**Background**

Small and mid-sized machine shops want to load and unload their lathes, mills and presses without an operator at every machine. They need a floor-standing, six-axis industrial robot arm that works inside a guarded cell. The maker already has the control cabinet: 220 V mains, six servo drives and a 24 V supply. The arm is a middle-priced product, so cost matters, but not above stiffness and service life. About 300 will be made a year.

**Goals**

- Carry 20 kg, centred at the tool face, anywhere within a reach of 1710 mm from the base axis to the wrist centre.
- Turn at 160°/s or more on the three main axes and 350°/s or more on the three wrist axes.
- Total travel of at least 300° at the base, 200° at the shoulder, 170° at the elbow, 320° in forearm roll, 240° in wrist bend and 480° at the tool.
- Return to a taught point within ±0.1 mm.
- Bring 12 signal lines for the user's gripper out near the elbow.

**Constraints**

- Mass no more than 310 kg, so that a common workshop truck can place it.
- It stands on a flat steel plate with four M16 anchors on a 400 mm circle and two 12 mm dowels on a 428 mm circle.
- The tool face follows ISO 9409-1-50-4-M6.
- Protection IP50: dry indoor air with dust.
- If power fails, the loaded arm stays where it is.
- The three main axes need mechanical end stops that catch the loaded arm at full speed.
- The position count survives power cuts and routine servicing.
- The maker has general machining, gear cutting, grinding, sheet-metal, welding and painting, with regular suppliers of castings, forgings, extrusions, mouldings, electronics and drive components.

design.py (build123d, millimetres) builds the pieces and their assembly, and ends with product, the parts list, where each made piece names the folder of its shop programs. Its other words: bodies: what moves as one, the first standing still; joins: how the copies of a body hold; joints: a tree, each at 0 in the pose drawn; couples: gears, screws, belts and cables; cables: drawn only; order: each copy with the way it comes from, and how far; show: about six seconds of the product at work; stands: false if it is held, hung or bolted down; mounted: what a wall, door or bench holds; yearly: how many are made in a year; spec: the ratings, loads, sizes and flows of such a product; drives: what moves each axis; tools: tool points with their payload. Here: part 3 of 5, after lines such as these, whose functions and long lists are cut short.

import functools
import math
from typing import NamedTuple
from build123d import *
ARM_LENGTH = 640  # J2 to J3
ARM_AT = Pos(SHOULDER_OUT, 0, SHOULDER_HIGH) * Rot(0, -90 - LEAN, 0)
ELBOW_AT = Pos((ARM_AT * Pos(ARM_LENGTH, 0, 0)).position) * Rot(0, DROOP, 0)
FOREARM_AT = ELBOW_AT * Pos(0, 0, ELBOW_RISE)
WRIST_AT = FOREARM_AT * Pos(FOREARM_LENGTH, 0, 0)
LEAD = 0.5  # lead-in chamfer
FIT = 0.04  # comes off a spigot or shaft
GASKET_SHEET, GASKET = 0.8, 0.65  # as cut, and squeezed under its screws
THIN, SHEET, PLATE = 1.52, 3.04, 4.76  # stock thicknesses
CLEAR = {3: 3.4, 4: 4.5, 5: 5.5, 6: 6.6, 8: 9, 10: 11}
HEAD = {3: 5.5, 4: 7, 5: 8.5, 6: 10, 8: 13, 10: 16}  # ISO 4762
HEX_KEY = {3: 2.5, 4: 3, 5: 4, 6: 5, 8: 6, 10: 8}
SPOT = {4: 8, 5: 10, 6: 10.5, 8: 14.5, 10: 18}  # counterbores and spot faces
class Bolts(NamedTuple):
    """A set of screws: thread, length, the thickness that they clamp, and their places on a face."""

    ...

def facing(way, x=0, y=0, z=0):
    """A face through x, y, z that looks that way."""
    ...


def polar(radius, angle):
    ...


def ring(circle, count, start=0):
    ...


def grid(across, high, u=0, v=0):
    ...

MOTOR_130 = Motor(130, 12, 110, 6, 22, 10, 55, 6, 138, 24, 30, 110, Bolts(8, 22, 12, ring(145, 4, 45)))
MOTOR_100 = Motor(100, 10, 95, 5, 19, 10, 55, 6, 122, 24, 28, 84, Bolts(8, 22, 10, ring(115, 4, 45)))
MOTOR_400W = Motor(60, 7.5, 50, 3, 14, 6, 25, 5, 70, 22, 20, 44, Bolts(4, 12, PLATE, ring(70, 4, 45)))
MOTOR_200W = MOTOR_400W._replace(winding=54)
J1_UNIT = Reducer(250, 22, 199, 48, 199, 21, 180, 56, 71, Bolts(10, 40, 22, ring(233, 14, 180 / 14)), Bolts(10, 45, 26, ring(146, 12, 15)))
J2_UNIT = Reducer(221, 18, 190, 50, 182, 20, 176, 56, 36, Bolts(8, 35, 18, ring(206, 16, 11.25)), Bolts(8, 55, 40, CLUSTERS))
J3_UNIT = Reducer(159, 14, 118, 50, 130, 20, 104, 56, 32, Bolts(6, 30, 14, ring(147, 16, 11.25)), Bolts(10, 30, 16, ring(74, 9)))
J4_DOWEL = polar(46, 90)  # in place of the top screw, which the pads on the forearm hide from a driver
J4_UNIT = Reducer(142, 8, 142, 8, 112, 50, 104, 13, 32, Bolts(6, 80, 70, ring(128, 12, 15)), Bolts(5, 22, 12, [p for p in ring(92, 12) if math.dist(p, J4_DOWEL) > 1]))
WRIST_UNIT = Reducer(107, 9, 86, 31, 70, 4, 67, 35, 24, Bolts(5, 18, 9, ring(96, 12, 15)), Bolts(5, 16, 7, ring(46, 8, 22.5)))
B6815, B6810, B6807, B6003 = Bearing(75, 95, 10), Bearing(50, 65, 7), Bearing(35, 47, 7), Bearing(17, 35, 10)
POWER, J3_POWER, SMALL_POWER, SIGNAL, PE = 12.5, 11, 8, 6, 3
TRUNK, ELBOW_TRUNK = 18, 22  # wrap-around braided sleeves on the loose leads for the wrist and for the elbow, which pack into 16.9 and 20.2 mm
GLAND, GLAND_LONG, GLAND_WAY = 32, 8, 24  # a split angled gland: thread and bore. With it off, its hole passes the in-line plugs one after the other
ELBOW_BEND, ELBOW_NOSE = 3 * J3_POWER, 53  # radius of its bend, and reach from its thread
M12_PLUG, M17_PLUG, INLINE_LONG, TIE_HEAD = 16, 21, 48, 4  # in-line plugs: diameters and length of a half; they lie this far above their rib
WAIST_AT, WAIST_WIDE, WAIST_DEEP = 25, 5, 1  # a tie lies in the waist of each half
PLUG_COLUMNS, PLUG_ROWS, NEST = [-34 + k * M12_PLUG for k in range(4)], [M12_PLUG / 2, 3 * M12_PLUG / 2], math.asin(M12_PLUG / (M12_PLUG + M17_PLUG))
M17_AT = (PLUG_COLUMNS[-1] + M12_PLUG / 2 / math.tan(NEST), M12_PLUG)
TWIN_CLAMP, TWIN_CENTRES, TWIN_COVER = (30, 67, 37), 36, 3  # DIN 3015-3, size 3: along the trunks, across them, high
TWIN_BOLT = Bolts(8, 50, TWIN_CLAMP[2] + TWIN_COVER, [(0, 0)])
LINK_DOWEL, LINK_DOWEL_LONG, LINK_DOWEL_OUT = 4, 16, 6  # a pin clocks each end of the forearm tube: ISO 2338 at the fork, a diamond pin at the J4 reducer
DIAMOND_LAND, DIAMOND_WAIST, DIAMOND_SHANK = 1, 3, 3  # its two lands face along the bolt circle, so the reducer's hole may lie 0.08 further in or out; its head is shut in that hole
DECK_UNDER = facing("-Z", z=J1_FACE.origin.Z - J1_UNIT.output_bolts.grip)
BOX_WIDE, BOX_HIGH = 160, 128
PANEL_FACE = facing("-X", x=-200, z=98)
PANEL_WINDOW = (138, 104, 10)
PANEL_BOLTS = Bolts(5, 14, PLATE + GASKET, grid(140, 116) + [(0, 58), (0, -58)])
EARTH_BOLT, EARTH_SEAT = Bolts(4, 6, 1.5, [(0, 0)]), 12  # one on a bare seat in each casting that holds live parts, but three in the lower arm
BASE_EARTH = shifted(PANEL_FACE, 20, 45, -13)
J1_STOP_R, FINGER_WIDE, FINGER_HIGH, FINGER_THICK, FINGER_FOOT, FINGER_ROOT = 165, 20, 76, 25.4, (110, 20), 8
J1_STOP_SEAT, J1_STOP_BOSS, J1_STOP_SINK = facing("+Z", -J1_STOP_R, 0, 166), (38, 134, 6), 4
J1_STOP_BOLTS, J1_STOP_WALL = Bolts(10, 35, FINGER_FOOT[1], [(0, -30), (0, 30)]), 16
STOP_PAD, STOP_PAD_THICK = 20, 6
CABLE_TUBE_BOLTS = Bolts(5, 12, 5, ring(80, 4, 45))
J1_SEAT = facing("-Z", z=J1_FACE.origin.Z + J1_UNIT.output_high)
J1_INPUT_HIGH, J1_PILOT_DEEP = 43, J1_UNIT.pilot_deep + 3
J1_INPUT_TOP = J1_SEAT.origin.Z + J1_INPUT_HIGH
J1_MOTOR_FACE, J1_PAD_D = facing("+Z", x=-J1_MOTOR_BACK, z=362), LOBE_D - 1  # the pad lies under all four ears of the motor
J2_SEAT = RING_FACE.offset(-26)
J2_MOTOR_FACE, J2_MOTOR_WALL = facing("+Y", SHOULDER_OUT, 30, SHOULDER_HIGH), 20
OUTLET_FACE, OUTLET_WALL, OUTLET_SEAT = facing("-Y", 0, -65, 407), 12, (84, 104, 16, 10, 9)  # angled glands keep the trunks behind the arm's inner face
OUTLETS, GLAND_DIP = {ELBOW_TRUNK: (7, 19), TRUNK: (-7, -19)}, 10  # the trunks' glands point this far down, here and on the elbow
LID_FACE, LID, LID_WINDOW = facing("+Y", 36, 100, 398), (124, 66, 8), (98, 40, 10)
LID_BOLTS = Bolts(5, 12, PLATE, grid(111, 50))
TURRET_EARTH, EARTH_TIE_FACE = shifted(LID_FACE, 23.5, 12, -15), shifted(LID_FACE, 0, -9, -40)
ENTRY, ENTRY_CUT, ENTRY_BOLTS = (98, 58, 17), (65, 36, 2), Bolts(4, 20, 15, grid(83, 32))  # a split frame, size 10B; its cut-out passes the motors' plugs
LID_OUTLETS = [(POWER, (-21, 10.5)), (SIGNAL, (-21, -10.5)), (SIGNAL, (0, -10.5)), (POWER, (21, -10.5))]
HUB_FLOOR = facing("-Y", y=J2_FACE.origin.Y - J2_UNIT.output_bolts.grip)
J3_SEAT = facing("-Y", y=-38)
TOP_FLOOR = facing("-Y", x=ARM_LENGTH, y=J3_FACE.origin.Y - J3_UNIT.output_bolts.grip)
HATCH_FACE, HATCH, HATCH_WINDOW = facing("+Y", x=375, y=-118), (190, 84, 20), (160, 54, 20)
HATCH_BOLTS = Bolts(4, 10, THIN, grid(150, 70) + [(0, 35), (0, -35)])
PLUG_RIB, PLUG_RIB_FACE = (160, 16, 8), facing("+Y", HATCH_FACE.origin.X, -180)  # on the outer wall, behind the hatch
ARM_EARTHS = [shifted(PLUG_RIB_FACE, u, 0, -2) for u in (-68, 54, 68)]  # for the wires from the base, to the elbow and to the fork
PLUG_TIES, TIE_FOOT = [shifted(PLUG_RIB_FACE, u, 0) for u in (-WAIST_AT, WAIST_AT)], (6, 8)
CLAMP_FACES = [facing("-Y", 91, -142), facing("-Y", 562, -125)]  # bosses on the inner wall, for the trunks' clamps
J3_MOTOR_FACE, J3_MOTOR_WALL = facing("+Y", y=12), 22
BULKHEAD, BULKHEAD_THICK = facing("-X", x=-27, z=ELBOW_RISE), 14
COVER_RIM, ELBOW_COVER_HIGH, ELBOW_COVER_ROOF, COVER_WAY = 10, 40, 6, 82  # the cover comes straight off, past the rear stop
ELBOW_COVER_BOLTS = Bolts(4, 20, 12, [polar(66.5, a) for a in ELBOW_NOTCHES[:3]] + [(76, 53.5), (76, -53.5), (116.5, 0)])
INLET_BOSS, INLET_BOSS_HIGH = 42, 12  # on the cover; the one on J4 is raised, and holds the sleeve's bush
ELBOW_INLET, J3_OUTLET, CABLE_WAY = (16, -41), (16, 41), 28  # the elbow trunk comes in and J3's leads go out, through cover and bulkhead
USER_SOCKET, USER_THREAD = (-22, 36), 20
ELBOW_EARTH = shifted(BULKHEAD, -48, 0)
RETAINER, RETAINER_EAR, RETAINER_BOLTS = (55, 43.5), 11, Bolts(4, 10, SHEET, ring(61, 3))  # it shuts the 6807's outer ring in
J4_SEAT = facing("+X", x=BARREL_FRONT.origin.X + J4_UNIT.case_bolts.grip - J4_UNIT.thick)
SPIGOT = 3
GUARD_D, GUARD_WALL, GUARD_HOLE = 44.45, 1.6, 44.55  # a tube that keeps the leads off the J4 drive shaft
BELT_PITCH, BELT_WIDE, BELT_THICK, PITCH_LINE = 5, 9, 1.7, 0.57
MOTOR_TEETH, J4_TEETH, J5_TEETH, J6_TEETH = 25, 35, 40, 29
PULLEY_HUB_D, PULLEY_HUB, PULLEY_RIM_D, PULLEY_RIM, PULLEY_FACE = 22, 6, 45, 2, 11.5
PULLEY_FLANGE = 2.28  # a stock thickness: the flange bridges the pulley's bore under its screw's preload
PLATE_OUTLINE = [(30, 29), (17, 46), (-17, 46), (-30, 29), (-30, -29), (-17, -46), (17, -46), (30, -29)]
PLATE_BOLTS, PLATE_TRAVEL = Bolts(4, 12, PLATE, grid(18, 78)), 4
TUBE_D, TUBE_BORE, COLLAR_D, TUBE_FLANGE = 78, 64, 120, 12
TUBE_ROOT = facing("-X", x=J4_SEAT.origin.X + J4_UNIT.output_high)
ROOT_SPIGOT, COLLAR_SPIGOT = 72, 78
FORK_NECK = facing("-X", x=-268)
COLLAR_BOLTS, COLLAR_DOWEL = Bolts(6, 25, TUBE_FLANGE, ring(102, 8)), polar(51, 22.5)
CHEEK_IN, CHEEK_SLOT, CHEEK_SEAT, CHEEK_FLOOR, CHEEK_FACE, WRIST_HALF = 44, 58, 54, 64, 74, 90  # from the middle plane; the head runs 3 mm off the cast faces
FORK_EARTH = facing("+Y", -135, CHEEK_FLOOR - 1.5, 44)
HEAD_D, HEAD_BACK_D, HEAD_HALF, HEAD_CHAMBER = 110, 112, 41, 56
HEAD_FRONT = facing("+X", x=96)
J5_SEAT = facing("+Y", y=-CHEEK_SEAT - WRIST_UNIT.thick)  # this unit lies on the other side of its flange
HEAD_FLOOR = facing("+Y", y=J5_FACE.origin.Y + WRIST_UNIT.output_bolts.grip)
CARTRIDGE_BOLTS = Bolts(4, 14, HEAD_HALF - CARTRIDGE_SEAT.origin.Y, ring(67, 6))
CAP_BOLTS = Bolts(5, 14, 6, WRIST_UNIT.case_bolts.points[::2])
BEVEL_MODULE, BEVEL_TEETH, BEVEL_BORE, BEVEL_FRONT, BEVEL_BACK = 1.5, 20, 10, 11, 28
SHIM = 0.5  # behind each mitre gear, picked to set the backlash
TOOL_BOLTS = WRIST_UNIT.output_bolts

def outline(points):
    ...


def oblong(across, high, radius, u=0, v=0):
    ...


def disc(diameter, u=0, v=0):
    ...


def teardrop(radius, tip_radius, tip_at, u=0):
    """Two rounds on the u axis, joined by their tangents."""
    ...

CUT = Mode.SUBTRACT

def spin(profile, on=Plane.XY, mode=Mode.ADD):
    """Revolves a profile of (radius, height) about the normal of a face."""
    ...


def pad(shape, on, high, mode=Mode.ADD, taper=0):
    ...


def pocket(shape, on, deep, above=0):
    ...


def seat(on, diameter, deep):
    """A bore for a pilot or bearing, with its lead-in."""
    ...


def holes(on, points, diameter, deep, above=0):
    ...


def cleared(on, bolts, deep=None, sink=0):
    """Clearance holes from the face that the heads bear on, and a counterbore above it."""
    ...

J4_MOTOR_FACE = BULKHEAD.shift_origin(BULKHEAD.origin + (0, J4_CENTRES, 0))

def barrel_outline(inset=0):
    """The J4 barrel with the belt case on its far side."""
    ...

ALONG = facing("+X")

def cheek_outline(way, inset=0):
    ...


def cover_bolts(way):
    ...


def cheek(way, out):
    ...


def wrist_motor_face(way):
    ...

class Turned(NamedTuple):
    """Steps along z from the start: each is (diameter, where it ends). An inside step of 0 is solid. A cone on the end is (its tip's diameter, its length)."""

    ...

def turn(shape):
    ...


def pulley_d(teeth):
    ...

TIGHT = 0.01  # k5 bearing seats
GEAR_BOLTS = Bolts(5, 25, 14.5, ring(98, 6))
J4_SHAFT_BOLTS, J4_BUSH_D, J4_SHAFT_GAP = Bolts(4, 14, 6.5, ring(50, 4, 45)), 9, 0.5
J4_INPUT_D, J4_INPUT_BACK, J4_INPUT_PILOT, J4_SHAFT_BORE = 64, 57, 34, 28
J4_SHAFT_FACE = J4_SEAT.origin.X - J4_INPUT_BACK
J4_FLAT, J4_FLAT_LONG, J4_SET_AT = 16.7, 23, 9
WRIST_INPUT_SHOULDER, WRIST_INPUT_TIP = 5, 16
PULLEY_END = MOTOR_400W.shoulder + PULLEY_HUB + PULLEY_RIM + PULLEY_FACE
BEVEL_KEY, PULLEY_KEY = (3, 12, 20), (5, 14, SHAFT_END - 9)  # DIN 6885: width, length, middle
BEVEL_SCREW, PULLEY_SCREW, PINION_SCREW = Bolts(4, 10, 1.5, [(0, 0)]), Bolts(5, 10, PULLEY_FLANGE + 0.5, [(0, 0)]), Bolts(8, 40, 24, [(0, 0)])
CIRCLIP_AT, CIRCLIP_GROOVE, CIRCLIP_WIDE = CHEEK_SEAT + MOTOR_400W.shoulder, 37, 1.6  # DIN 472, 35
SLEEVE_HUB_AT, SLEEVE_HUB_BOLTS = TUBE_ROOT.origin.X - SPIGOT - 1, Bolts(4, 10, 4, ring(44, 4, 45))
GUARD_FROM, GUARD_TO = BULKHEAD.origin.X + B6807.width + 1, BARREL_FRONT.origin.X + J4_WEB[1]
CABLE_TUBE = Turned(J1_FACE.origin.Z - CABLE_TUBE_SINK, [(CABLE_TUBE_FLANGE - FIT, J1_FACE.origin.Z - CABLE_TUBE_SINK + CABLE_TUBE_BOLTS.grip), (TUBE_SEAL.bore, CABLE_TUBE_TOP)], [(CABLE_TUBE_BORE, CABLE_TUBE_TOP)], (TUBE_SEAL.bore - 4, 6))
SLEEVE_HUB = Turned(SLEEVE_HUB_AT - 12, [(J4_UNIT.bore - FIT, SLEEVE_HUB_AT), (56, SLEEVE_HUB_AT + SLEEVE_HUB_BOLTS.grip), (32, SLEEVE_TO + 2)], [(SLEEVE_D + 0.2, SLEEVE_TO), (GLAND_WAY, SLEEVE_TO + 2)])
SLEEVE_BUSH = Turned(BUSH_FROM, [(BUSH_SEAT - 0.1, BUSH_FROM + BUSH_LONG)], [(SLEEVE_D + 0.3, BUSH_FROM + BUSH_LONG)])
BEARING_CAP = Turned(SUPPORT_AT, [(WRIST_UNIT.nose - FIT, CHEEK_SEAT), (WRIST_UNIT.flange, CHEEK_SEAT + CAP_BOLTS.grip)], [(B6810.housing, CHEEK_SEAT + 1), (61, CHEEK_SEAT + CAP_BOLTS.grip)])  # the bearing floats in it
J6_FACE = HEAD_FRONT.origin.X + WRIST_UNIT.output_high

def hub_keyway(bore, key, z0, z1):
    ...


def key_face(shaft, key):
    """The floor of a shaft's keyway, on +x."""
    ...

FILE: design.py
def make_sleeve_hub():
    with BuildPart() as hub:
        turn(SLEEVE_HUB)
        cleared(Plane.XY.offset(SLEEVE_HUB_AT + SLEEVE_HUB_BOLTS.grip), SLEEVE_HUB_BOLTS)
    return hub.part


def make_sleeve_bush():
    with BuildPart() as bush:
        turn(SLEEVE_BUSH)
    return bush.part


def make_shaft_guard():
    with BuildPart() as guard:
        pad(disc(GUARD_D) - disc(GUARD_D - 2 * GUARD_WALL), Plane.XY.offset(GUARD_FROM), GUARD_TO - GUARD_FROM)
    return guard.part


# ---------------------------------------------------------------- sheet pieces
SOCKET_AT, SOCKET_CUT, SOCKET_HOLES = (0, -30), (108, 35, 2), (130, 32)  # heavy-duty connector, size 24B
MODULES = {j: 14.7 * (k - 2.5) for k, j in enumerate(("J4", "J3", "J1", "J2", "J5", "J6"))}  # one for each motor
SOCKET_BOLTS = Bolts(4, 10, 5.5, grid(*SOCKET_HOLES, *SOCKET_AT))
ROUND_AT, ROUND_CUT, ROUND_FLANGE, ROUND_HOLES = (48, 28), 38, 44.5, 34.9  # MIL-DTL-26482, shell 24
ROUND_BOLTS = Bolts(3, 8, 3, grid(ROUND_HOLES, ROUND_HOLES, *ROUND_AT))
BATTERY_AT, BATTERY_LID, BATTERY_WINDOW = (-28, 28), (102, 33, 4), (79, 26, 2)  # the tray draws out on its own lid, and the harness stays
TRAY_THICK, TRAY_LONG, TRAY_WIDE, TRAY_STEP, TRAY_LIP, TRAY_DOWN = SHEET, 104, 76, 50, 22, 11
TRAY_HOLES = [(15, -24), (15, 24)]  # up the lip, across
TRAY_BOLTS = Bolts(3, 6, SHEET, [(BATTERY_AT[0] + across, BATTERY_AT[1] + TRAY_DOWN - up) for up, across in TRAY_HOLES])
BATTERY_LID_BOLTS = Bolts(4, 8, SHEET + GASKET, [(BATTERY_AT[0] + u, BATTERY_AT[1]) for u in (-45.5, 45.5)])
BOARD, BOARD_THICK, BOARD_AT, SPACER = (38, 70, 2), 1.6, 28, 5
BOARD_BOLTS = Bolts(3, 10, BOARD_THICK + SPACER, grid(29, 61))
BOARD_INLETS, BOARD_OUTLET = [(11, 14), (11, -14)], (-11, 0)
PACK, PACK_AT, TIES = (51, 29, 15), 77, (64, 90)
ANCHOR_WIDE, ANCHOR_FOOT, ANCHOR_LEG, ANCHOR_TIE, ANCHOR_NOTCH = 30, 21, 96, 86, (6, 3)
ANCHOR_DOWN, ANCHOR_BOLTS, BUNDLE_D = 11, Bolts(5, 8, SHEET, [(15, -8), (15, 8)]), 45  # on the panel's back, below its middle
BOND_BOLT = EARTH_BOLT._replace(points=[(-42, 1.5)])  # outside, for an earth strap to the work cell's frame
BAR_LONG, BAR_SIDE, BAR_FEET, BAR_WAYS, BAR_PITCH, BARS_AT = 52, 9, 6.5, 6, 5.6, (-42, 42)  # two earth bars on the panel's back, on bare seats
BAR_BOLTS = Bolts(4, 20, BAR_SIDE + BAR_FEET, [(u + end * 21.5, 0) for u in BARS_AT for end in (-1, 1)])
PANEL_THREADS = [(bolts.size, bolts.points) for bolts in (SOCKET_BOLTS, ROUND_BOLTS, BOND_BOLT, BAR_BOLTS, BATTERY_LID_BOLTS)] + [(ANCHOR_BOLTS.size, [(across, ANCHOR_DOWN - up) for up, across in ANCHOR_BOLTS.points])]


def with_holes(shape, *sets):
    return shape - [disc(diameter, *p) for diameter, points in sets for p in points]


def motor_plate_blank():
    slots = [oblong(CLEAR[4] + 0.3 + PLATE_TRAVEL, CLEAR[4] + 0.3, (CLEAR[4] + 0.3) / 2, *p) for p in PLATE_BOLTS.points]
    return with_holes(outline([(*p, 4) for p in PLATE_OUTLINE]) - slots, (MOTOR_400W.pilot + 0.3, [(0, 0)]), (CLEAR[4], MOTOR_400W.bolts.points))


def pulley_flange_blank():
    return with_holes(disc(PULLEY_RIM_D), (CLEAR[5], [(0, 0)]))


def panel_blank():
    return with_holes(oblong(BOX_WIDE, BOX_HIGH, 6) - oblong(*SOCKET_CUT, *SOCKET_AT) - oblong(*BATTERY_WINDOW, *BATTERY_AT), (ROUND_CUT, [ROUND_AT]), (CLEAR[5], PANEL_BOLTS.points))


def battery_lid_blank():
    return with_holes(oblong(*BATTERY_LID, *BATTERY_AT), (CLEAR[4], BATTERY_LID_BOLTS.points), (CLEAR[3], TRAY_BOLTS.points))


def battery_gasket_blank():
    return with_holes(oblong(*BATTERY_LID, *BATTERY_AT) - oblong(*BATTERY_WINDOW, *BATTERY_AT), (CLEAR[4], BATTERY_LID_BOLTS.points))


def turret_lid_blank():
    return with_holes(oblong(*LID) - oblong(*ENTRY_CUT), (CLEAR[5], LID_BOLTS.points))


def retainer_blank():
    lobe, *others = [Rot(0, 0, angle) * teardrop(RETAINER[0] / 2, RETAINER_EAR / 2, math.hypot(*RETAINER_BOLTS.points[0])) for angle in (0, 120, 240)]
    return with_holes(lobe + others, (RETAINER[1], [(0, 0)]), (CLEAR[4], RETAINER_BOLTS.points))


def arm_hatch_blank():
    return with_holes(oblong(*HATCH), (CLEAR[4], HATCH_BOLTS.points))


def panel_gasket_blank():
    return with_holes(oblong(BOX_WIDE, BOX_HIGH, 6) - oblong(*PANEL_WINDOW), (CLEAR[5], PANEL_BOLTS.points))


def elbow_gasket_blank():
    return with_holes(barrel_outline(0.3) - barrel_outline(COVER_RIM), (CLEAR[4], ELBOW_COVER_BOLTS.points))


def wrist_gasket_blank(way):
    return with_holes(cheek_outline(way, 0.3) - cheek_outline(way, COVER_RIM - 1), (CLEAR[4], cover_bolts(way).points))


def flat(blank, thick, *threads):
    """A cut piece, with the (size, places) that are tapped afterwards."""
    with BuildPart() as piece:
        pad(blank, Plane.XY, thick)
        for size, points in threads:
            holes(Plane.XY.offset(thick), points, size, thick)
    return piece.part


def j1_stop_blank():
    (long, high), half = FINGER_FOOT, FINGER_WIDE / 2
    right = [(long / 2, 0), (long / 2, high), (half, high, FINGER_ROOT), (half, FINGER_HIGH)]
    return outline(right + [(-u, *rest) for u, *rest in right[::-1]])


def make_j1_stop():
    with BuildPart() as stop:
        pad(j1_stop_blank(), Plane.XY, FINGER_THICK)
        holes(facing("+Y", y=FINGER_FOOT[1], z=FINGER_THICK / 2), [(v, u) for u, v in J1_STOP_BOLTS.points], CLEAR[J1_STOP_BOLTS.size], FINGER_FOOT[1])
    return stop.part


def make_motor_plate():
    return flat(motor_plate_blank(), PLATE)


def make_pulley_flange():
    return flat(pulley_flange_blank(), PULLEY_FLANGE)


def make_connector_panel():
    return flat(panel_blank(), PLATE, *PANEL_THREADS)


def make_battery_lid():
    return flat(battery_lid_blank(), SHEET)


def make_battery_gasket():
    return flat(battery_gasket_blank(), GASKET_SHEET)


def make_turret_lid():
    return flat(turret_lid_blank(), PLATE, (ENTRY_BOLTS.size, ENTRY_BOLTS.points))


def make_bearing_retainer():
    return flat(retainer_blank(), SHEET)


def make_arm_hatch():
    return flat(arm_hatch_blank(), THIN)


def make_panel_gasket():
    return flat(panel_gasket_blank(), GASKET_SHEET)


def make_elbow_gasket():
    return flat(elbow_gasket_blank(), GASKET_SHEET)


def make_j5_gasket():
    return flat(wrist_gasket_blank("-Y"), GASKET_SHEET)


def make_j6_gasket():
    return flat(wrist_gasket_blank("+Y"), GASKET_SHEET)


def make_battery_board():
    return flat(with_holes(oblong(*BOARD), (3.2, BOARD_BOLTS.points)), BOARD_THICK)


def tray_plan():
    half, narrow = TRAY_WIDE / 2, PACK[1]
    upper = [(0, half), (TRAY_STEP, half, 3), (TRAY_STEP, narrow, 3), (TRAY_LONG, narrow, 3)]
    return upper + [(p[0], -p[1], *p[2:]) for p in upper[::-1]]


def make_battery_tray():
    t = TRAY_THICK
    with BuildPart() as tray:
        pad(outline([(0, 0, 2 * t), (TRAY_LONG, 0), (TRAY_LONG, t), (t, t, t), (t, TRAY_LIP), (0, TRAY_LIP)]), facing("-Y", y=TRAY_WIDE / 2), TRAY_WIDE)
        pad(outline(tray_plan()), Plane.XY, TRAY_LIP, Mode.INTERSECT)
        holes(Plane.XY.offset(t), [(BOARD_AT + u, v) for u, v in BOARD_BOLTS.points], BOARD_BOLTS.size, t)
        holes(facing("+X", t), [(v, up) for up, v in TRAY_HOLES], TRAY_BOLTS.size, t)
    return tray.part


def anchor_notches(along):
    long, deep = ANCHOR_NOTCH
    return [oblong(long, 2 * deep, 1, along, side * ANCHOR_WIDE / 2) for side in (1, -1)]


def make_harness_anchor():
    t = SHEET
    with BuildPart() as anchor:
        pad(outline([(0, 0, 2 * t), (ANCHOR_FOOT, 0), (ANCHOR_FOOT, t), (t, t, t), (t, ANCHOR_LEG), (0, ANCHOR_LEG)]), facing("-Y", y=ANCHOR_WIDE / 2), ANCHOR_WIDE)
        cleared(Plane.XY.offset(t), ANCHOR_BOLTS)
        for notch in anchor_notches(ANCHOR_TIE):
            pocket(notch, Plane((t, 0, 0), (0, 0, 1), (1, 0, 0)), t)
    return anchor.part


# ---------------------------------------------------------------- standard parts
def hex_socket(size, top, deep):
    pad(outline(ring(size / math.cos(math.pi / 6), 6)), Plane.XY.offset(top), -deep, CUT)


@functools.cache
def cap_screw(size, length):
    """ISO 4762."""
    r, head = size / 2, HEAD[size] / 2
    with BuildPart() as screw:
        spin([(0, -length), (r - 0.5, -length), (r, 0.5 - length), (r, 0), (head, 0), (head, 0.9 * size), (head - 0.1 * size, size), (0, size)])
        hex_socket(HEX_KEY[size], size, 0.55 * size)
    return screw.part


def screw(bolts):
    return cap_screw(bolts.size, bolts.length)


def washer_screw(bolts, outside, thick):
    """ISO 10644: a cap screw with a captive washer, which stands on z = 0."""
    with BuildPart() as part:
        add(Pos(0, 0, thick) * screw(bolts))
        pad(disc(outside), Plane.XY, thick)
    return part.part


@functools.cache
def button_screw(size, length):
    """ISO 7380."""
    r, head, high = size / 2, 0.95 * size, 0.55 * size
    with BuildPart() as screw:
        spin([(0, -length), (r - 0.5, -length), (r, 0.5 - length), (r, 0), (head, 0), (head, 0.15 * high), (0.9 * head, 0.4 * high), (0.4 * head, high), (0, high)])
        hex_socket(0.6 * size, high, 0.7 * high)
    return screw.part


@functools.cache
def set_screw(size, length):
    """ISO 4026."""
    with BuildPart() as screw:
        spin([(0, -length), (size / 2 - 0.5, -length), (size / 2, 0.5 - length), (size / 2, 0), (0, 0)])
        hex_socket(size / 2, 0, 0.39 * min(length, size))
    return screw.part


@functools.cache
def washer(bore, outside, thick):
    with BuildPart() as part:
        if thick > 5:
            turn(Turned(0, [(outside, thick)], [(bore, thick)]))
        else:
            pad(disc(outside) - disc(bore), Plane.XY, thick)
    return part.part


@functools.cache
def bearing_ring(size, inner):
    """The inner ring, or the outer one with its balls and seals."""
    split = size.bore + 0.32 * (size.outside - size.bore)
    return washer(size.bore, split, size.width) if inner else washer(split + 0.1, size.outside, size.width)


@functools.cache
def o_ring(bore, cord):
    with BuildPart() as part:
        Torus((bore + cord) / 2, cord / 2)
    return part.part


def lip_seal(size):
    r, out, w = size.bore / 2, size.outside / 2, size.width
    with BuildPart() as seal:
        spin([(out, 0), (out, w), (r + 0.5, w), (r + 0.5, 3.5), (r - 0.2, 2), (r + 1, 0.8), (r + 2.5, 0.8), (r + 2.5, w - 2), (out - 2, w - 2), (out - 2, 0)])
    return seal.part


def parallel_key(key):
    with BuildPart() as part:
        pad(oblong(key[1], key[0], key[0] / 2), Plane.XY, key[0])
    return part.part


def circlip():
    with BuildPart() as clip:
        pad(disc(CIRCLIP_GROOVE) - disc(31) - outline(grid(20, 7, 10)), Plane.XY, 1.5)
    return clip.part


def buffer(size):
    r, (stud, long) = size.diameter / 2, size.stud[:2]
    with BuildPart() as part:
        spin([(0, -long), (stud / 2, -long), (stud / 2, 0), (r, 0), (r, size.high, 2), (stud / 2, size.high), (stud / 2, size.high - 3), (r - 2, size.high - 3), (r - 2, 3), (0, 3)])
        hex_socket(stud / 2, 3, 5)
    return part.part


def stop_pad():
    with BuildPart() as part:
        pad(oblong(STOP_PAD, STOP_PAD, 1), Plane.XY, STOP_PAD_THICK)
    return part.part


@functools.cache
def angled_gland(cable, *leads):
    """Two shells that close round the laid leads and grip their sleeve in the nose, or each bare lead in a slit seal."""
    bend, nose, body = Axis((ELBOW_BEND, 0, 0), (0, 1, 0)), facing("+X", ELBOW_BEND, 0, ELBOW_BEND), GLAND_WAY / 2 + 2.5
    with BuildPart() as part:
        pad(disc(GLAND), Plane.XY, -GLAND_LONG)
        pad(outline(ring((GLAND + 4) / math.cos(math.pi / 6), 6)), Plane.XY, 3.5)
        revolve(disc(2 * body), bend, 90)
        spin([(0, 0), (body + 0.5, 0), (body + 0.5, 12), (cable / 2 + 2, ELBOW_NOSE - ELBOW_BEND), (0, ELBOW_NOSE - ELBOW_BEND)], nose)
        revolve(disc(GLAND_WAY), bend, 90, mode=CUT)
        pad(disc(GLAND_WAY), Plane.XY, -GLAND_LONG, CUT)
        for size, (u, v) in leads or [(cable, (0, 0))]:
            pad(disc(size, v, -u), nose, ELBOW_NOSE, CUT)
    return part.part


def entry_frame():
    """Its grommets are slit, and the frame's top rail screws down on them."""
    with BuildPart() as frame:
        pad(oblong(*ENTRY[:2], 5), Plane.XY, ENTRY[2])
        pocket(oblong(63, 42, 1), Plane.XY.offset(ENTRY[2]), 1)
        cleared(Plane.XY.offset(ENTRY_BOLTS.grip), ENTRY_BOLTS, sink=ENTRY[2] - ENTRY_BOLTS.grip)
        for cable, at in LID_OUTLETS:
            holes(Plane.XY.offset(ENTRY[2]), [at], cable, ENTRY[2])
    return frame.part


TWIN_BEDS = {ELBOW_TRUNK: -TWIN_CENTRES / 2, TRUNK: TWIN_CENTRES / 2}


@functools.cache
def clamp_half():
    """Its joint face is z = 0."""
    along, across, high = TWIN_CLAMP
    with BuildPart() as half:
        pad(with_holes(oblong(along, across, 2), (CLEAR[TWIN_BOLT.size], TWIN_BOLT.points)), Plane.XY, high / 2)
        for cable, at in TWIN_BEDS.items():
            pocket(disc(cable, at), facing("+X", along / 2), along)
    return half.part


def clamp_cover():
    return flat(with_holes(oblong(TWIN_CLAMP[0], TWIN_CLAMP[1] - 2, 2), (CLEAR[TWIN_BOLT.size], TWIN_BOLT.points)), TWIN_COVER)


@functools.cache
def inline_plug(diameter, cable, male):
    """Half of a keyed screw coupling, moulded on its lead. The halves meet on z = 0."""
    r, spigot = diameter / 2, diameter - 4
    with BuildPart() as part:
        spin([(0, 0), (r, 0), (r, 34), (cable / 2 + 1.5, INLINE_LONG), (0, INLINE_LONG)])
        pad(disc(diameter + 1) - disc(diameter - 2 * WAIST_DEEP), Plane.XY.offset(WAIST_AT - WAIST_WIDE / 2), WAIST_WIDE, CUT)
        holes(Plane.XY.offset(INLINE_LONG), [(0, 0)], cable, 10)
        pad(disc(spigot), Plane.XY, *((-8,) if male else (8, CUT)))
    return part.part

def plug_tie():
    """Drawn tight round the in-line plugs, on a fir-tree foot."""
    small, large = M12_PLUG / 2 - WAIST_DEEP, M17_PLUG / 2 - WAIST_DEEP
    slope = NEST - math.asin(2 * (large - small) / (M12_PLUG + M17_PLUG))
    left, right, low, high = PLUG_COLUMNS[0] - small, PLUG_COLUMNS[-1] + small * math.tan(slope / 2), PLUG_ROWS[0] - small, PLUG_ROWS[1] + small
    inside = Pos(0, TIE_HEAD) * outline([(left, low, small), (right, low, small), (M17_AT[0] + large / math.sin(slope), M17_AT[1], large), (right, high, small), (left, high, small)])
    with BuildPart() as tie:
        pad(Face(inside.outer_wire().offset_2d(1.2)), facing("+X", -2.4), 4.8)
        pad(oblong(10, 10, 2), Plane.XY, TIE_HEAD)
        pad(disc(TIE_FOOT[0]), Plane.XY, 1 - TIE_FOOT[1])
        pad(inside, facing("+X", -5), 10, CUT)
    return tie.part


def earth_bar():
    """On two feet; each way takes one wire under its own screw."""
    top = Plane.XY.offset(BAR_BOLTS.grip)
    ends, ways = [(u - BARS_AT[0], v) for u, v in BAR_BOLTS.points[:2]], [(bar_way(k), 0) for k in range(BAR_WAYS)]
    with BuildPart() as bar:
        pad(outline(grid(BAR_LONG, BAR_SIDE)), top, -BAR_SIDE)
        extrude([disc(BAR_SIDE - 1, *p) for p in ends], BAR_FEET)
        extrude([top * disc(5, *p) for p in ways], 3)
        holes(top, ends, CLEAR[BAR_BOLTS.size], BAR_BOLTS.grip)
        holes(facing("-Y", y=-BAR_SIDE / 2, z=BAR_FEET + BAR_SIDE / 2), ways, 4, BAR_SIDE)
    return bar.part


def bar_way(k):
    return BAR_PITCH * (k - (BAR_WAYS - 1) / 2)


@functools.cache
def dowel(diameter, length):
    """ISO 2338, m6."""
    with BuildPart() as pin:
        turn(Turned(0, [(diameter + TIGHT, length)]))
    return pin.part


def diamond_pin():
    """An m6 shank, and a wider head that is relieved on four sides; its lands lie on x."""
    shank, head, land = LINK_DOWEL_LONG - LINK_DOWEL_OUT, LINK_DOWEL - FIT / 2, DIAMOND_LAND / 2
    diamond = outline([(head / 2, land), (0, DIAMOND_WAIST / 2), (-head / 2, land), (-head / 2, -land), (0, -DIAMOND_WAIST / 2), (head / 2, -land)])
    with BuildPart() as pin:
        turn(Turned(0, [(DIAMOND_SHANK + TIGHT, shank), (head, LINK_DOWEL_LONG)]))
        pad(disc(2 * head) - diamond, Plane.XY.offset(shank), LINK_DOWEL_OUT, CUT)
    return pin.part


def earth_tie():
    """Round the turret's PE wire and the J2 encoder lead, which its gland holds."""
    with BuildPart() as tie:
        pad(oblong(SIGNAL + 5, SIGNAL + 2, SIGNAL / 2 + 1) - oblong(SIGNAL + 3, SIGNAL, SIGNAL / 2), Plane.XY, 2.5)
    return tie.part


def harness_tie():
    """Round the neck of the anchor's leg and the bundle of leads."""
    neck, r = ANCHOR_WIDE / 2 - ANCHOR_NOTCH[1], BUNDLE_D / 2
    inside = outline([(0, neck), (0, -neck), (SHEET, -neck), (SHEET + 10, -r, 20), (SHEET + 2 * r, -r, r - 1), (SHEET + 2 * r, r, r - 1), (SHEET + 10, r, 20), (SHEET, neck)])
    with BuildPart() as tie:
        pad(Face(inside.outer_wire().offset_2d(1.2)) - inside, Plane.XY.offset(ANCHOR_TIE - 2.4), 4.8)
    return tie.part


def user_socket():
    with BuildPart() as part:
        spin([(0, -8), (USER_THREAD / 2, -8), (USER_THREAD / 2, 0), (12, 0), (12, 8), (10, 8), (10, 11), (11.5, 11), (11.5, 27, 2), (0, 27)])
    return part.part


def heavy_socket():
    """Size 24B bulkhead housing with its six modules and two locking levers."""
    with BuildPart() as part:
        pad(with_holes(oblong(140, 43, 4), (CLEAR[4], grid(*SOCKET_HOLES))), Plane.XY, SOCKET_BOLTS.grip)
        pad(oblong(120, 42, 5), Plane.XY, 29)
        pocket(oblong(114, 36, 3) - oblong(90, 30, 2), Plane.XY.offset(29), 16)
        for j, u in MODULES.items():
            rows, columns, pin = (4, 2, 2.5) if j in BELTED else (3, 1, 4)
            holes(Plane.XY.offset(29), [(u + 5 * (c - (columns - 1) / 2), 26 * (r + 0.5) / rows - 13) for r in range(rows) for c in range(columns)], pin, 8)
        pad(oblong(SOCKET_CUT[0] - 3, SOCKET_CUT[1] - 2, 2), Plane.XY, -16)
        for way in (1, -1):
            pad(outline([(way * 58, 20), (way * 81, 35), (way * 81, 37.5), (way * 58, 24)]), facing("-Y", y=10), 20)
    return part.part


def round_socket():
    """Box-mounting receptacle with a bayonet shell."""
    with BuildPart() as part:
        pad(with_holes(oblong(ROUND_FLANGE, ROUND_FLANGE, 4), (CLEAR[3], grid(ROUND_HOLES, ROUND_HOLES))), Plane.XY, ROUND_BOLTS.grip)
        spin([(0, -12), (ROUND_CUT / 2 - 1, -12), (ROUND_CUT / 2 - 1, 0), (ROUND_CUT / 2, 0), (ROUND_CUT / 2, 18), (ROUND_CUT / 2 - 2, 18), (ROUND_CUT / 2 - 2, 8), (0, 8)])
    return part.part


def battery_pack():
    with BuildPart() as pack:
        pad(oblong(PACK[1], PACK[2], PACK[2] / 2 - 0.5, 0, PACK[2] / 2), facing("+X", -PACK[0] / 2), PACK[0])
    return pack.part


def cable_tie():
    wide, high = 2 * PACK[1], PACK[2] + TRAY_THICK
    with BuildPart() as tie:
        pad(oblong(wide + 2.4, high + 2.4, 1.2, 0, high / 2) - outline(grid(wide, high, 0, high / 2)), facing("+X", -2.4), 4.8)
    return tie.part


def belt(teeth, centres):
    """The belt's back, round the motor pulley at the origin and the driven one on +x."""
    a, b = pulley_d(MOTOR_TEETH) / 2, pulley_d(teeth) / 2
    with BuildPart() as part:
        pad(teardrop(a + BELT_THICK, b + BELT_THICK, centres) - teardrop(a, b, centres), Plane.XY.offset(PULLEY_END - (PULLEY_FACE + BELT_WIDE) / 2), BELT_WIDE)
    return part.part


@functools.cache
def mitre_gear():
    """The cones meet at the origin; a tooth gap lies on +x."""
    m, pitch = BEVEL_MODULE, BEVEL_MODULE * BEVEL_TEETH / 2
    flank = [(0.42 * m, -1.25 * m), (0.62 * m, -0.6 * m), (0.85 * m, 0), (1.38 * m, 1.1 * m)]
    heel = [Vector(pitch + h / math.sqrt(2), w, pitch - h / math.sqrt(2)) for w, h in flank + [(-w, h) for w, h in flank[::-1]]]
    gap = Solid.make_loft([Wire.make_polygon([p * size for p in heel]) for size in (0.6, 1.1)], ruled=True)
    with BuildPart() as gear:
        spin([(BEVEL_BORE / 2, BEVEL_FRONT), (10.5, BEVEL_FRONT), (11.5, 10), (16, 14), (12.5, 17.5), (11, 17.5), (11, BEVEL_BACK - SHIM), (BEVEL_BORE / 2, BEVEL_BACK - SHIM)])
        add([Rot(0, 0, 360 * k / BEVEL_TEETH) * gap for k in range(BEVEL_TEETH)], mode=CUT)
        hub_keyway(BEVEL_BORE, BEVEL_KEY[0], BEVEL_FRONT, BEVEL_BACK)
    return gear.part


# ---------------------------------------------------------------- servo motors: flange face on z = 0, shaft toward +z
def motor_section(m):
    half, cut = m.frame / 2, 0.21 * m.frame
    section = outline([(a * u, b * v, 0.03 * m.frame) for a, b, first in ((1, 1, 1), (-1, 1, -1), (-1, -1, 1), (1, -1, -1)) for u, v in ((half, half - cut), (half - cut, half))[::first]])
    return section if m.frame < 100 else with_holes(section, (SPOT[m.bolts.size] + 2, m.bolts.points))


def motor_plugs(m):
    """Where the power and the encoder lead leave their plugs, and which way."""
    if m.frame < 100:
        return [(Vector(u, 26.5, -30), Vector(0, 0, -1)) for u in (-26.5, 26.5)]
    way = -1 if m is MOTOR_130 else 1
    return [(Vector(-m.frame / 2 - 26, way * 34, 15 - m.winding), Vector(0, way, 0)), (Vector(-m.cap / 2 - 11, way * 28, -m.winding - m.brake - m.encoder / 2), Vector(0, way, 0))]


def angle_plug(m, k, diameter):
    at, way = motor_plugs(m)[k]
    pad(disc(diameter), facing("-X", 1 - m.cap / 2 + 3, 0, at.Z), -at.X + diameter / 2 + 4 - m.cap / 2 + 1)
    pad(disc(diameter - 3), Plane(at, z_dir=way), -abs(at.Y))


def keyed_shaft(m, z0, z1):
    """A key that stands in a motor's or reducer's shaft."""
    key = (m.key, abs(z1 - z0), (z0 + z1) / 2)
    pad(oblong(key[1], m.key, m.key / 2), key_face(m.shaft, key), m.key)


@functools.cache
def motor_stator(m):
    r = m.pilot / 2 - FIT / 2
    with BuildPart() as stator:
        pad(oblong(m.frame, m.frame, 0.07 * m.frame), Plane.XY, -m.flange)
        pad(motor_section(m), Plane.XY.offset(-m.flange), m.flange - m.winding)
        spin([(0, 0), (r, 0), (r, m.pilot_high - LEAD), (r - LEAD, m.pilot_high), (0, m.pilot_high)])
        if m.frame < 100:
            holes(Plane.XY, m.bolts.points, m.bolts.size, m.flange)
            for at, way in motor_plugs(m):
                pad(oblong(9, 9, 2.5, math.copysign(25.5, at.X), 25.5), Plane.XY.offset(at.Z), 14)
        else:
            holes(Plane.XY, m.bolts.points, CLEAR[m.bolts.size], m.flange)
            pad(disc(m.pilot + 1) - disc(m.pilot - 3), Plane.XY.offset(1), 2.7, CUT)
            angle_plug(m, 0, 26)
        holes(Plane.XY.offset(m.pilot_high), [(0, 0)], m.shaft + 3.1, m.pilot_high + m.winding)
        holes(Plane.XY.offset(-2 * m.flange), [(0, 0)], m.frame / 2 + 1, m.winding - 3 * m.flange)
    return stator.part


@functools.cache
def motor_brake(m):
    with BuildPart() as brake:
        pad(motor_section(m), Plane.XY.offset(-m.winding), -m.brake)
        holes(Plane.XY.offset(-m.winding), [(0, 0)], m.shaft + 3.1, m.brake)
        holes(Plane.XY.offset(-m.winding - 3), [(0, 0)], 0.7 * m.frame + 1, 4.4)
    return brake.part


@functools.cache
def motor_encoder(m):
    top = -m.winding - m.brake
    with BuildPart() as encoder:
        spin([(0, top), (m.cap / 2, top), (m.cap / 2 - 1, top - m.encoder, 0.06 * m.cap), (0, top - m.encoder)])
        if m.frame >= 100:
            angle_plug(m, 1, 20)
        holes(Plane.XY.offset(top), [(0, 0)], 0.6 * m.cap, 10)
    return encoder.part


@functools.cache
def motor_rotor(m):
    """Shaft, magnet stack, brake disc and code disc."""
    back, journal, end = -m.winding - m.brake, m.shaft + 3, PULLEY_SCREW if m.frame < 100 else PINION_SCREW
    with BuildPart() as rotor:
        turn(Turned(back - 7, [(0.5 * m.cap, back - 5), (journal, -m.winding - 7.2), (0.7 * m.frame, -m.winding - 3.2), (journal, m.flange + 1 - m.winding), (m.frame / 2, -2 * m.flange - 1), (journal, m.shoulder), (m.shaft - FIT / 2, m.tip)]))
        keyed_shaft(m, m.shoulder + 2, m.tip - 2)
        holes(Plane.XY.offset(m.tip), end.points, end.size, end.depth)
    return rotor.part


# ---------------------------------------------------------------- reducers: the flange's seat on z = 0, output toward +z
def race(u):
    """The main bearing, between case and output: its radius, and where it begins and ends."""
    middle = (u.nose_high - u.pilot_deep) / 2
    return min(u.output / 2 + 4, u.pilot / 2 - 1), middle - 5, middle + 5


@functools.cache
def reducer_case(u):
    core, (r, z0, z1) = min(u.output, u.pilot - 16) / 2 + 0.05, race(u)
    front = [(u.nose - FIT, u.nose_high)] if u.nose_high > u.thick else []
    with BuildPart() as case:
        turn(Turned(-u.pilot_deep, [(u.pilot - FIT, 0), (u.flange, u.thick), *front]))
        spin([(0, -u.pilot_deep), (core, -u.pilot_deep), (core, z0 - 0.05), (r + 0.05, z0 - 0.05), (r + 0.05, z1 + 0.05), (u.output / 2 + 0.05, z1 + 0.05), (u.output / 2 + 0.05, u.output_high), (0, u.output_high)], mode=CUT)
        cleared(Plane.XY.offset(u.thick), u.case_bolts, u.thick)
        if u.flange > 150:
            pad(disc(u.pilot + 1) - disc(u.pilot - 5), Plane.XY.offset(-3), -4, CUT)
    return case.part


def reducer_input_shape(u):
    if u is J1_UNIT:
        return Turned(-J1_INPUT_HIGH, [(112, 16 - J1_INPUT_HIGH), (88, 30)], [(B6815.bore, SPIGOT + 1 - J1_INPUT_HIGH), (u.bore, 30)])
    if u is J4_UNIT:
        return Turned(-J4_INPUT_BACK, [(J4_INPUT_D, -36), (44, -5)], [(J4_INPUT_PILOT, 3 - J4_INPUT_BACK), (J4_SHAFT_BORE, -5)])
    if u is WRIST_UNIT:
        return Turned(-WRIST_INPUT_TIP, [(MOTOR_400W.shaft - FIT / 2, -WRIST_INPUT_SHOULDER), (u.bore, 4), (46, 16)])
    m, flange = (MOTOR_130, J2_SEAT.origin.Y - J2_MOTOR_FACE.origin.Y) if u is J2_UNIT else (MOTOR_100, J3_SEAT.origin.Y - J3_MOTOR_FACE.origin.Y)
    end = flange + m.tip + PINION_SCREW.grip  # a draw screw holds this gear on the motor's shaft, and it comes out with the motor
    return Turned(flange + m.shoulder, [(u.bore, flange + m.tip + 4), (u.bore - 10, end)], [(m.shaft, flange + m.tip + 1), (CLEAR[PINION_SCREW.size], end)])


@functools.cache
def reducer_output(u):
    core, (r, z0, z1), inside = min(u.output, u.pilot - 16), race(u), reducer_input_shape(u)
    with BuildPart() as output:
        turn(Turned(-u.pilot_deep, [(core, z0), (2 * r, z1), (u.output - FIT, u.output_high)]))
        for (d, end), start in zip(inside.outside, [inside.start] + [z for _, z in inside.outside]):
            pad(disc(d + 0.1), Plane.XY.offset(start - 0.05), end - start + 0.1, CUT)
        face = Plane.XY.offset(u.output_high)
        if u in (J1_UNIT, J4_UNIT):
            pocket(disc(u.bore), face, 120)
            seat(face, *((114, 10) if u is J1_UNIT else (ROOT_SPIGOT, SPIGOT + 1)))
        if u in (J2_UNIT, J3_UNIT):
            pocket(disc(inside.outside[-1][0] + 0.1), face, u.output_high - inside.end)
        if u is J4_UNIT:
            holes(face.offset(-SPIGOT - 1), SLEEVE_HUB_BOLTS.points, SLEEVE_HUB_BOLTS.size, SLEEVE_HUB_BOLTS.depth)
            holes(face, [J4_DOWEL], LINK_DOWEL + FIT / 2, LINK_DOWEL_OUT + 2)
        holes(face, u.output_bolts.points, u.output_bolts.size, u.output_bolts.depth)
    return output.part


INPUT_BOLTS = [(J1_UNIT, GEAR_BOLTS), (J4_UNIT, J4_SHAFT_BOLTS), (WRIST_UNIT, PULLEY_SCREW)]


@functools.cache
def reducer_input(u):
    shape = reducer_input_shape(u)
    with BuildPart() as part:
        turn(shape)
        if u in (J2_UNIT, J3_UNIT):
            hub_keyway(shape.inside[0][0], 6, shape.start, shape.inside[0][1])
        if u is WRIST_UNIT:
            keyed_shaft(MOTOR_400W, 1 - WRIST_INPUT_TIP, -WRIST_INPUT_SHOULDER - 0.5)
        for unit, bolts in INPUT_BOLTS:
            if unit is u:
                holes(facing("-Z", z=shape.start), bolts.points, bolts.size, bolts.depth)
    return part.part


# ---------------------------------------------------------------- where things sit
def on(face, frame=Location()):
    return frame * face.location


def at_points(face, bolts, frame=Location()):
    return [on(face, frame) * Pos(*p) for p in bolts.points]


def above(place, high):
    return place * Pos(0, 0, high)


HALF_TURN, UPSIDE_DOWN = Rot(0, 0, 180), Rot(180, 0, 0)
NEAR_AXIS, FAR_AXIS, J4_AXIS, J6_AXIS = on(facing("-Y"), WRIST_AT), on(facing("+Y"), WRIST_AT), on(ALONG, FOREARM_AT), on(ALONG, WRIST_AT)
MOTOR_AT = {
    "J1": on(J1_MOTOR_FACE) * UPSIDE_DOWN,
    "J2": on(J2_MOTOR_FACE) * UPSIDE_DOWN,
    "J3": on(J3_MOTOR_FACE, ELBOW_AT) * UPSIDE_DOWN,
    "J4": on(J4_MOTOR_FACE, ELBOW_AT) * HALF_TURN,
    "J5": on(wrist_motor_face("-Y"), WRIST_AT),
    "J6": on(wrist_motor_face("+Y"), WRIST_AT) * HALF_TURN,
}
J5_STATOR_AT = MOTOR_AT["J5"] * Rot(0, 0, 90)  # its plugs lie away from the head
MOTORS = {"J1": MOTOR_130, "J2": MOTOR_130, "J3": MOTOR_100, "J4": MOTOR_400W, "J5": MOTOR_400W, "J6": MOTOR_200W}
UNITS = {"J1": J1_UNIT, "J2": J2_UNIT, "J3": J3_UNIT, "J4": J4_UNIT, "J5": WRIST_UNIT, "J6": WRIST_UNIT}
CASE_AT = {"J1": on(J1_SEAT), "J2": on(J2_SEAT), "J3": on(J3_SEAT, ELBOW_AT), "J4": on(J4_SEAT, FOREARM_AT), "J5": on(J5_SEAT, WRIST_AT), "J6": on(HEAD_FRONT, WRIST_AT)}
OUTPUT_AT = {**CASE_AT, "J2": on(facing("-Y", y=J2_SEAT.origin.Y), ARM_AT), "J3": on(facing("-Y", ARM_LENGTH, J3_SEAT.origin.Y), ARM_AT)}
GEAR_AT = Pos(0, 0, J1_INPUT_TOP)
J4_PULLEY_AT, J5_PULLEY_AT = on(BULKHEAD, ELBOW_AT), above(NEAR_AXIS, CHEEK_SEAT)
CROSS_AT = FAR_AXIS * Rot(0, 0, 180 / BEVEL_TEETH)  # a tooth meets the other mitre gear's gap
J6_PULLEY_AT = above(CROSS_AT, CHEEK_SEAT)
PULLEYS_AT = [MOTOR_AT["J4"], MOTOR_AT["J5"], MOTOR_AT["J6"]]
PANEL_AT = on(PANEL_FACE.offset(GASKET))
BATTERY_LID_AT = above(PANEL_AT, PLATE + GASKET)
TRAY_AT = on(facing("+Z", BATTERY_LID_AT.position.X, BATTERY_AT[0], PANEL_FACE.origin.Z - BATTERY_AT[1] - TRAY_DOWN))
ANCHOR_AT = on(Plane((PANEL_AT.position.X, 0, PANEL_FACE.origin.Z - ANCHOR_DOWN), (0, 0, 1), (1, 0, 0)))
J1_STOP_AT = on(facing("+X", -J1_STOP_R - FINGER_THICK / 2, 0, J1_STOP_SEAT.origin.Z))
BOARD_PLACE = TRAY_AT * Pos(BOARD_AT, 0, TRAY_THICK + SPACER)
ELBOW_COVER_AT = on(BULKHEAD.offset(GASKET), ELBOW_AT)
ELBOW_ROOF_AT = on(BULKHEAD.offset(ELBOW_COVER_HIGH), ELBOW_AT)
LID_TOP = on(LID_FACE.offset(PLATE))
BELTED = ("J4", "J5", "J6")
OUTLET_AT = {cable: on(OUTLET_FACE) * Pos(*at) * Rot(0, 0, -GLAND_DIP) for cable, at in OUTLETS.items()}
INLET_AT = {cable: at * Rot(0, 0, 180 - GLAND_DIP) for cable, at in ((TRUNK, above(ELBOW_ROOF_AT, INLET_BOSS_HIGH)), (ELBOW_TRUNK, ELBOW_ROOF_AT * Pos(*ELBOW_INLET)))}
J3_OUTLET_AT = ELBOW_ROOF_AT * Pos(*J3_OUTLET)
CLAMP_AT = [above(on(face, ARM_AT), TWIN_CLAMP[2] / 2) for face in CLAMP_FACES]
BAR_AT = [PANEL_AT * Pos(u, 0) * UPSIDE_DOWN for u in BARS_AT]
PLUGS_AT = on(PLUG_RIB_FACE.offset(TIE_HEAD), ARM_AT)


class Lead(NamedTuple):
    """A lead that goes on past the lower arm: its plug, its trunk, and its places in J1's bundle, in the trunk and among the plugs."""

    size: float
    plug: str
    trunk: float
    bundle: int
    packed: tuple
    tied: tuple


def plug_at(column, row):
    return PLUG_COLUMNS[column], PLUG_ROWS[row]


INLINE = {"J3 power": (M17_PLUG, J3_POWER), "Power": (M12_PLUG, SMALL_POWER), "Signal": (M12_PLUG, SIGNAL)}
LEADS = {
    "J3 power": Lead(J3_POWER, "J3 power", ELBOW_TRUNK, 2, polar(4.6, 180), M17_AT),
    "J4 power": Lead(SMALL_POWER, "Power", ELBOW_TRUNK, 11, polar(6.1, 25), plug_at(3, 0)),
    "J3 signal": Lead(SIGNAL, "Signal", ELBOW_TRUNK, 13, polar(7.1, 271), plug_at(3, 1)),
    "J4 signal": Lead(SIGNAL, "Signal", ELBOW_TRUNK, 14, polar(7.1, 321), plug_at(2, 0)),
    "user": Lead(SIGNAL, "Signal", ELBOW_TRUNK, 15, polar(7.1, 89), plug_at(2, 1)),
    "J5 power": Lead(SMALL_POWER, "Power", TRUNK, 9, polar(4.5, 90), plug_at(0, 0)),
    "J6 power": Lead(SMALL_POWER, "Power", TRUNK, 8, polar(4.5, 270), plug_at(1, 0)),
    "J5 signal": Lead(SIGNAL, "Signal", TRUNK, 3, polar(5.5, 0), plug_at(0, 1)),
    "J6 signal": Lead(SIGNAL, "Signal", TRUNK, 16, polar(5.5, 180), plug_at(1, 1)),
}
PACKED_PE = {ELBOW_TRUNK: polar(8.6, 240), TRUNK: polar(7, 143)}


def plug_places(kind, way):
    return [on(facing(way, 0, *lead.tied), PLUGS_AT) for lead in LEADS.values() if lead.plug == kind]


AT = {
    "Cable tube screw": at_points(Plane.XY.offset(CABLE_TUBE.start + CABLE_TUBE_BOLTS.grip), CABLE_TUBE_BOLTS),
    "J1 carrier screw": at_points(DECK_UNDER, J1_UNIT.output_bolts),
    "J1 case screw": at_points(J1_SEAT.offset(J1_UNIT.thick), J1_UNIT.case_bolts),
    "Centre gear screw": at_points(Plane.XY.offset(GEAR_BOLTS.grip), GEAR_BOLTS, GEAR_AT),
    "J1 motor screw": at_points(J1_MOTOR_FACE.offset(MOTOR_130.flange), MOTOR_130.bolts),
    "J2 motor screw": at_points(J2_MOTOR_FACE.offset(MOTOR_130.flange), MOTOR_130.bolts),
    "J2 case screw": at_points(J2_SEAT.offset(J2_UNIT.thick), J2_UNIT.case_bolts),
    "J2 carrier screw": at_points(HUB_FLOOR, J2_UNIT.output_bolts, ARM_AT),
    "J3 carrier screw": at_points(TOP_FLOOR, J3_UNIT.output_bolts, ARM_AT),
    "J3 case screw": at_points(J3_SEAT.offset(J3_UNIT.thick), J3_UNIT.case_bolts, ELBOW_AT),
    "J3 motor screw": at_points(J3_MOTOR_FACE.offset(MOTOR_100.flange), MOTOR_100.bolts, ELBOW_AT),
    "J4 case screw": at_points(J4_SEAT.offset(J4_UNIT.thick), J4_UNIT.case_bolts, FOREARM_AT),
    "J4 shaft screw": at_points(facing("-Z", z=J4_SHAFT_FACE - J4_SHAFT_BOLTS.grip), J4_SHAFT_BOLTS, J4_AXIS),
    "J4 pulley screw": [J4_PULLEY_AT * on(facing(way, z=J4_SET_AT).offset(J4_FLAT + 6)) for way in ("+Y", "-Y")],
    "Forearm screw": at_points(facing("+X", TUBE_ROOT.origin.X + TUBE_FLANGE), J4_UNIT.output_bolts, FOREARM_AT),
    "Collar screw": at_points(FORK_NECK.offset(TUBE_FLANGE), COLLAR_BOLTS, WRIST_AT),
    "J5 case screw": at_points(cheek("-Y", -J5_SEAT.origin.Y), WRIST_UNIT.case_bolts, WRIST_AT),
    "J5 output screw": at_points(HEAD_FLOOR, WRIST_UNIT.output_bolts, WRIST_AT),
    "Cartridge screw": at_points(cheek("+Y", HEAD_HALF), CARTRIDGE_BOLTS, WRIST_AT),
    "Cap screw": at_points(cheek("+Y", BEARING_CAP.end), CAP_BOLTS, WRIST_AT),
    "J6 case screw": at_points(HEAD_FRONT.offset(WRIST_UNIT.thick), WRIST_UNIT.case_bolts, WRIST_AT),
    "Tool flange screw": at_points(ALONG.offset(J6_FACE + TOOL_BOLTS.grip), TOOL_BOLTS, WRIST_AT),
    "Small motor screw": [p for j in BELTED for p in at_points(Plane.XY.offset(PLATE), MOTOR_400W.bolts, MOTOR_AT[j])],
    "Motor plate screw": [p for j in BELTED for p in at_points(Plane.XY.offset(PLATE), PLATE_BOLTS, MOTOR_AT[j])],
    "Motor plate": [MOTOR_AT[j] for j in BELTED],
    "Motor pulley": PULLEYS_AT,
    "Pulley flange": [above(p, PULLEY_END) for p in [*PULLEYS_AT, J6_PULLEY_AT, J5_PULLEY_AT]],
    "Pulley screw": [above(p, PULLEY_END + PULLEY_FLANGE) for p in [*PULLEYS_AT, J6_PULLEY_AT, J5_PULLEY_AT]],
    "Mitre gear": [CROSS_AT, J6_AXIS],
    "Mitre key": [on(key_face(BEVEL_BORE, BEVEL_KEY), p) for p in (CROSS_AT, J6_AXIS)],
    "Pulley key": [on(key_face(MOTOR_400W.shaft, PULLEY_KEY), CROSS_AT)],
    "Mitre shim": [above(p, BEVEL_BACK - SHIM) for p in (CROSS_AT, J6_AXIS)],
    "Mitre washer": [above(p, BEVEL_FRONT) * UPSIDE_DOWN for p in (CROSS_AT, J6_AXIS)],
    "Mitre screw": [above(p, BEVEL_FRONT - 1) * UPSIDE_DOWN for p in (CROSS_AT, J6_AXIS)],
    "Bearing 6003 inner": (SMALL_BEARINGS := [above(FAR_AXIS, BEVEL_BACK), above(FAR_AXIS, CIRCLIP_AT - B6003.width), above(J6_AXIS, BEVEL_BACK)]),
    "Bearing 6003 outer": SMALL_BEARINGS,
    "J5 cover screw": at_points(cheek("-Y", CHEEK_FACE + cover_bolts("-Y").grip), cover_bolts("-Y"), WRIST_AT),
    "J6 cover screw": at_points(cheek("+Y", CHEEK_FACE + cover_bolts("+Y").grip), cover_bolts("+Y"), WRIST_AT),
    "Elbow cover screw": at_points(BULKHEAD.offset(ELBOW_COVER_BOLTS.grip), ELBOW_COVER_BOLTS, ELBOW_AT),
    "Panel screw": at_points(Plane.XY.offset(PLATE), PANEL_BOLTS, PANEL_AT),
    "Connector": [PANEL_AT * Pos(*SOCKET_AT, PLATE)],
    "Signal connector": [PANEL_AT * Pos(*ROUND_AT, PLATE)],
    "Signal connector screw": at_points(Plane.XY.offset(PLATE + ROUND_BOLTS.grip), ROUND_BOLTS, PANEL_AT),
    "Connector screw": at_points(Plane.XY.offset(PLATE + SOCKET_BOLTS.grip), SOCKET_BOLTS, PANEL_AT),
    "Earth lug": (LUGS := [on(BASE_EARTH), PANEL_AT * Pos(*BOND_BOLT.points[0], PLATE), on(TURRET_EARTH), on(ELBOW_EARTH, ELBOW_AT), on(FORK_EARTH, WRIST_AT), *[on(face, ARM_AT) for face in ARM_EARTHS]]),
    "Earth screw": [above(p, EARTH_BOLT.grip) for p in LUGS],
    "Anchor screw": at_points(Plane.XY.offset(SHEET), ANCHOR_BOLTS, ANCHOR_AT),
    "J1 stop screw": at_points(J1_STOP_SEAT.offset(J1_STOP_BOLTS.grip), J1_STOP_BOLTS),
    "J1 stop pad": [on(facing(way, y=FINGER_HIGH - STOP_PAD / 2, z=FINGER_THICK / 2).offset(FINGER_WIDE / 2), J1_STOP_AT) for way in ("+X", "-X")],
    "Draw screw": [above(CASE_AT[j], reducer_input_shape(UNITS[j]).end) for j in ("J2", "J3")],
    "J4 drive bush": at_points(Plane.XY.offset(J4_SHAFT_FACE - J4_SHAFT_BOLTS.grip), J4_SHAFT_BOLTS, J4_AXIS),
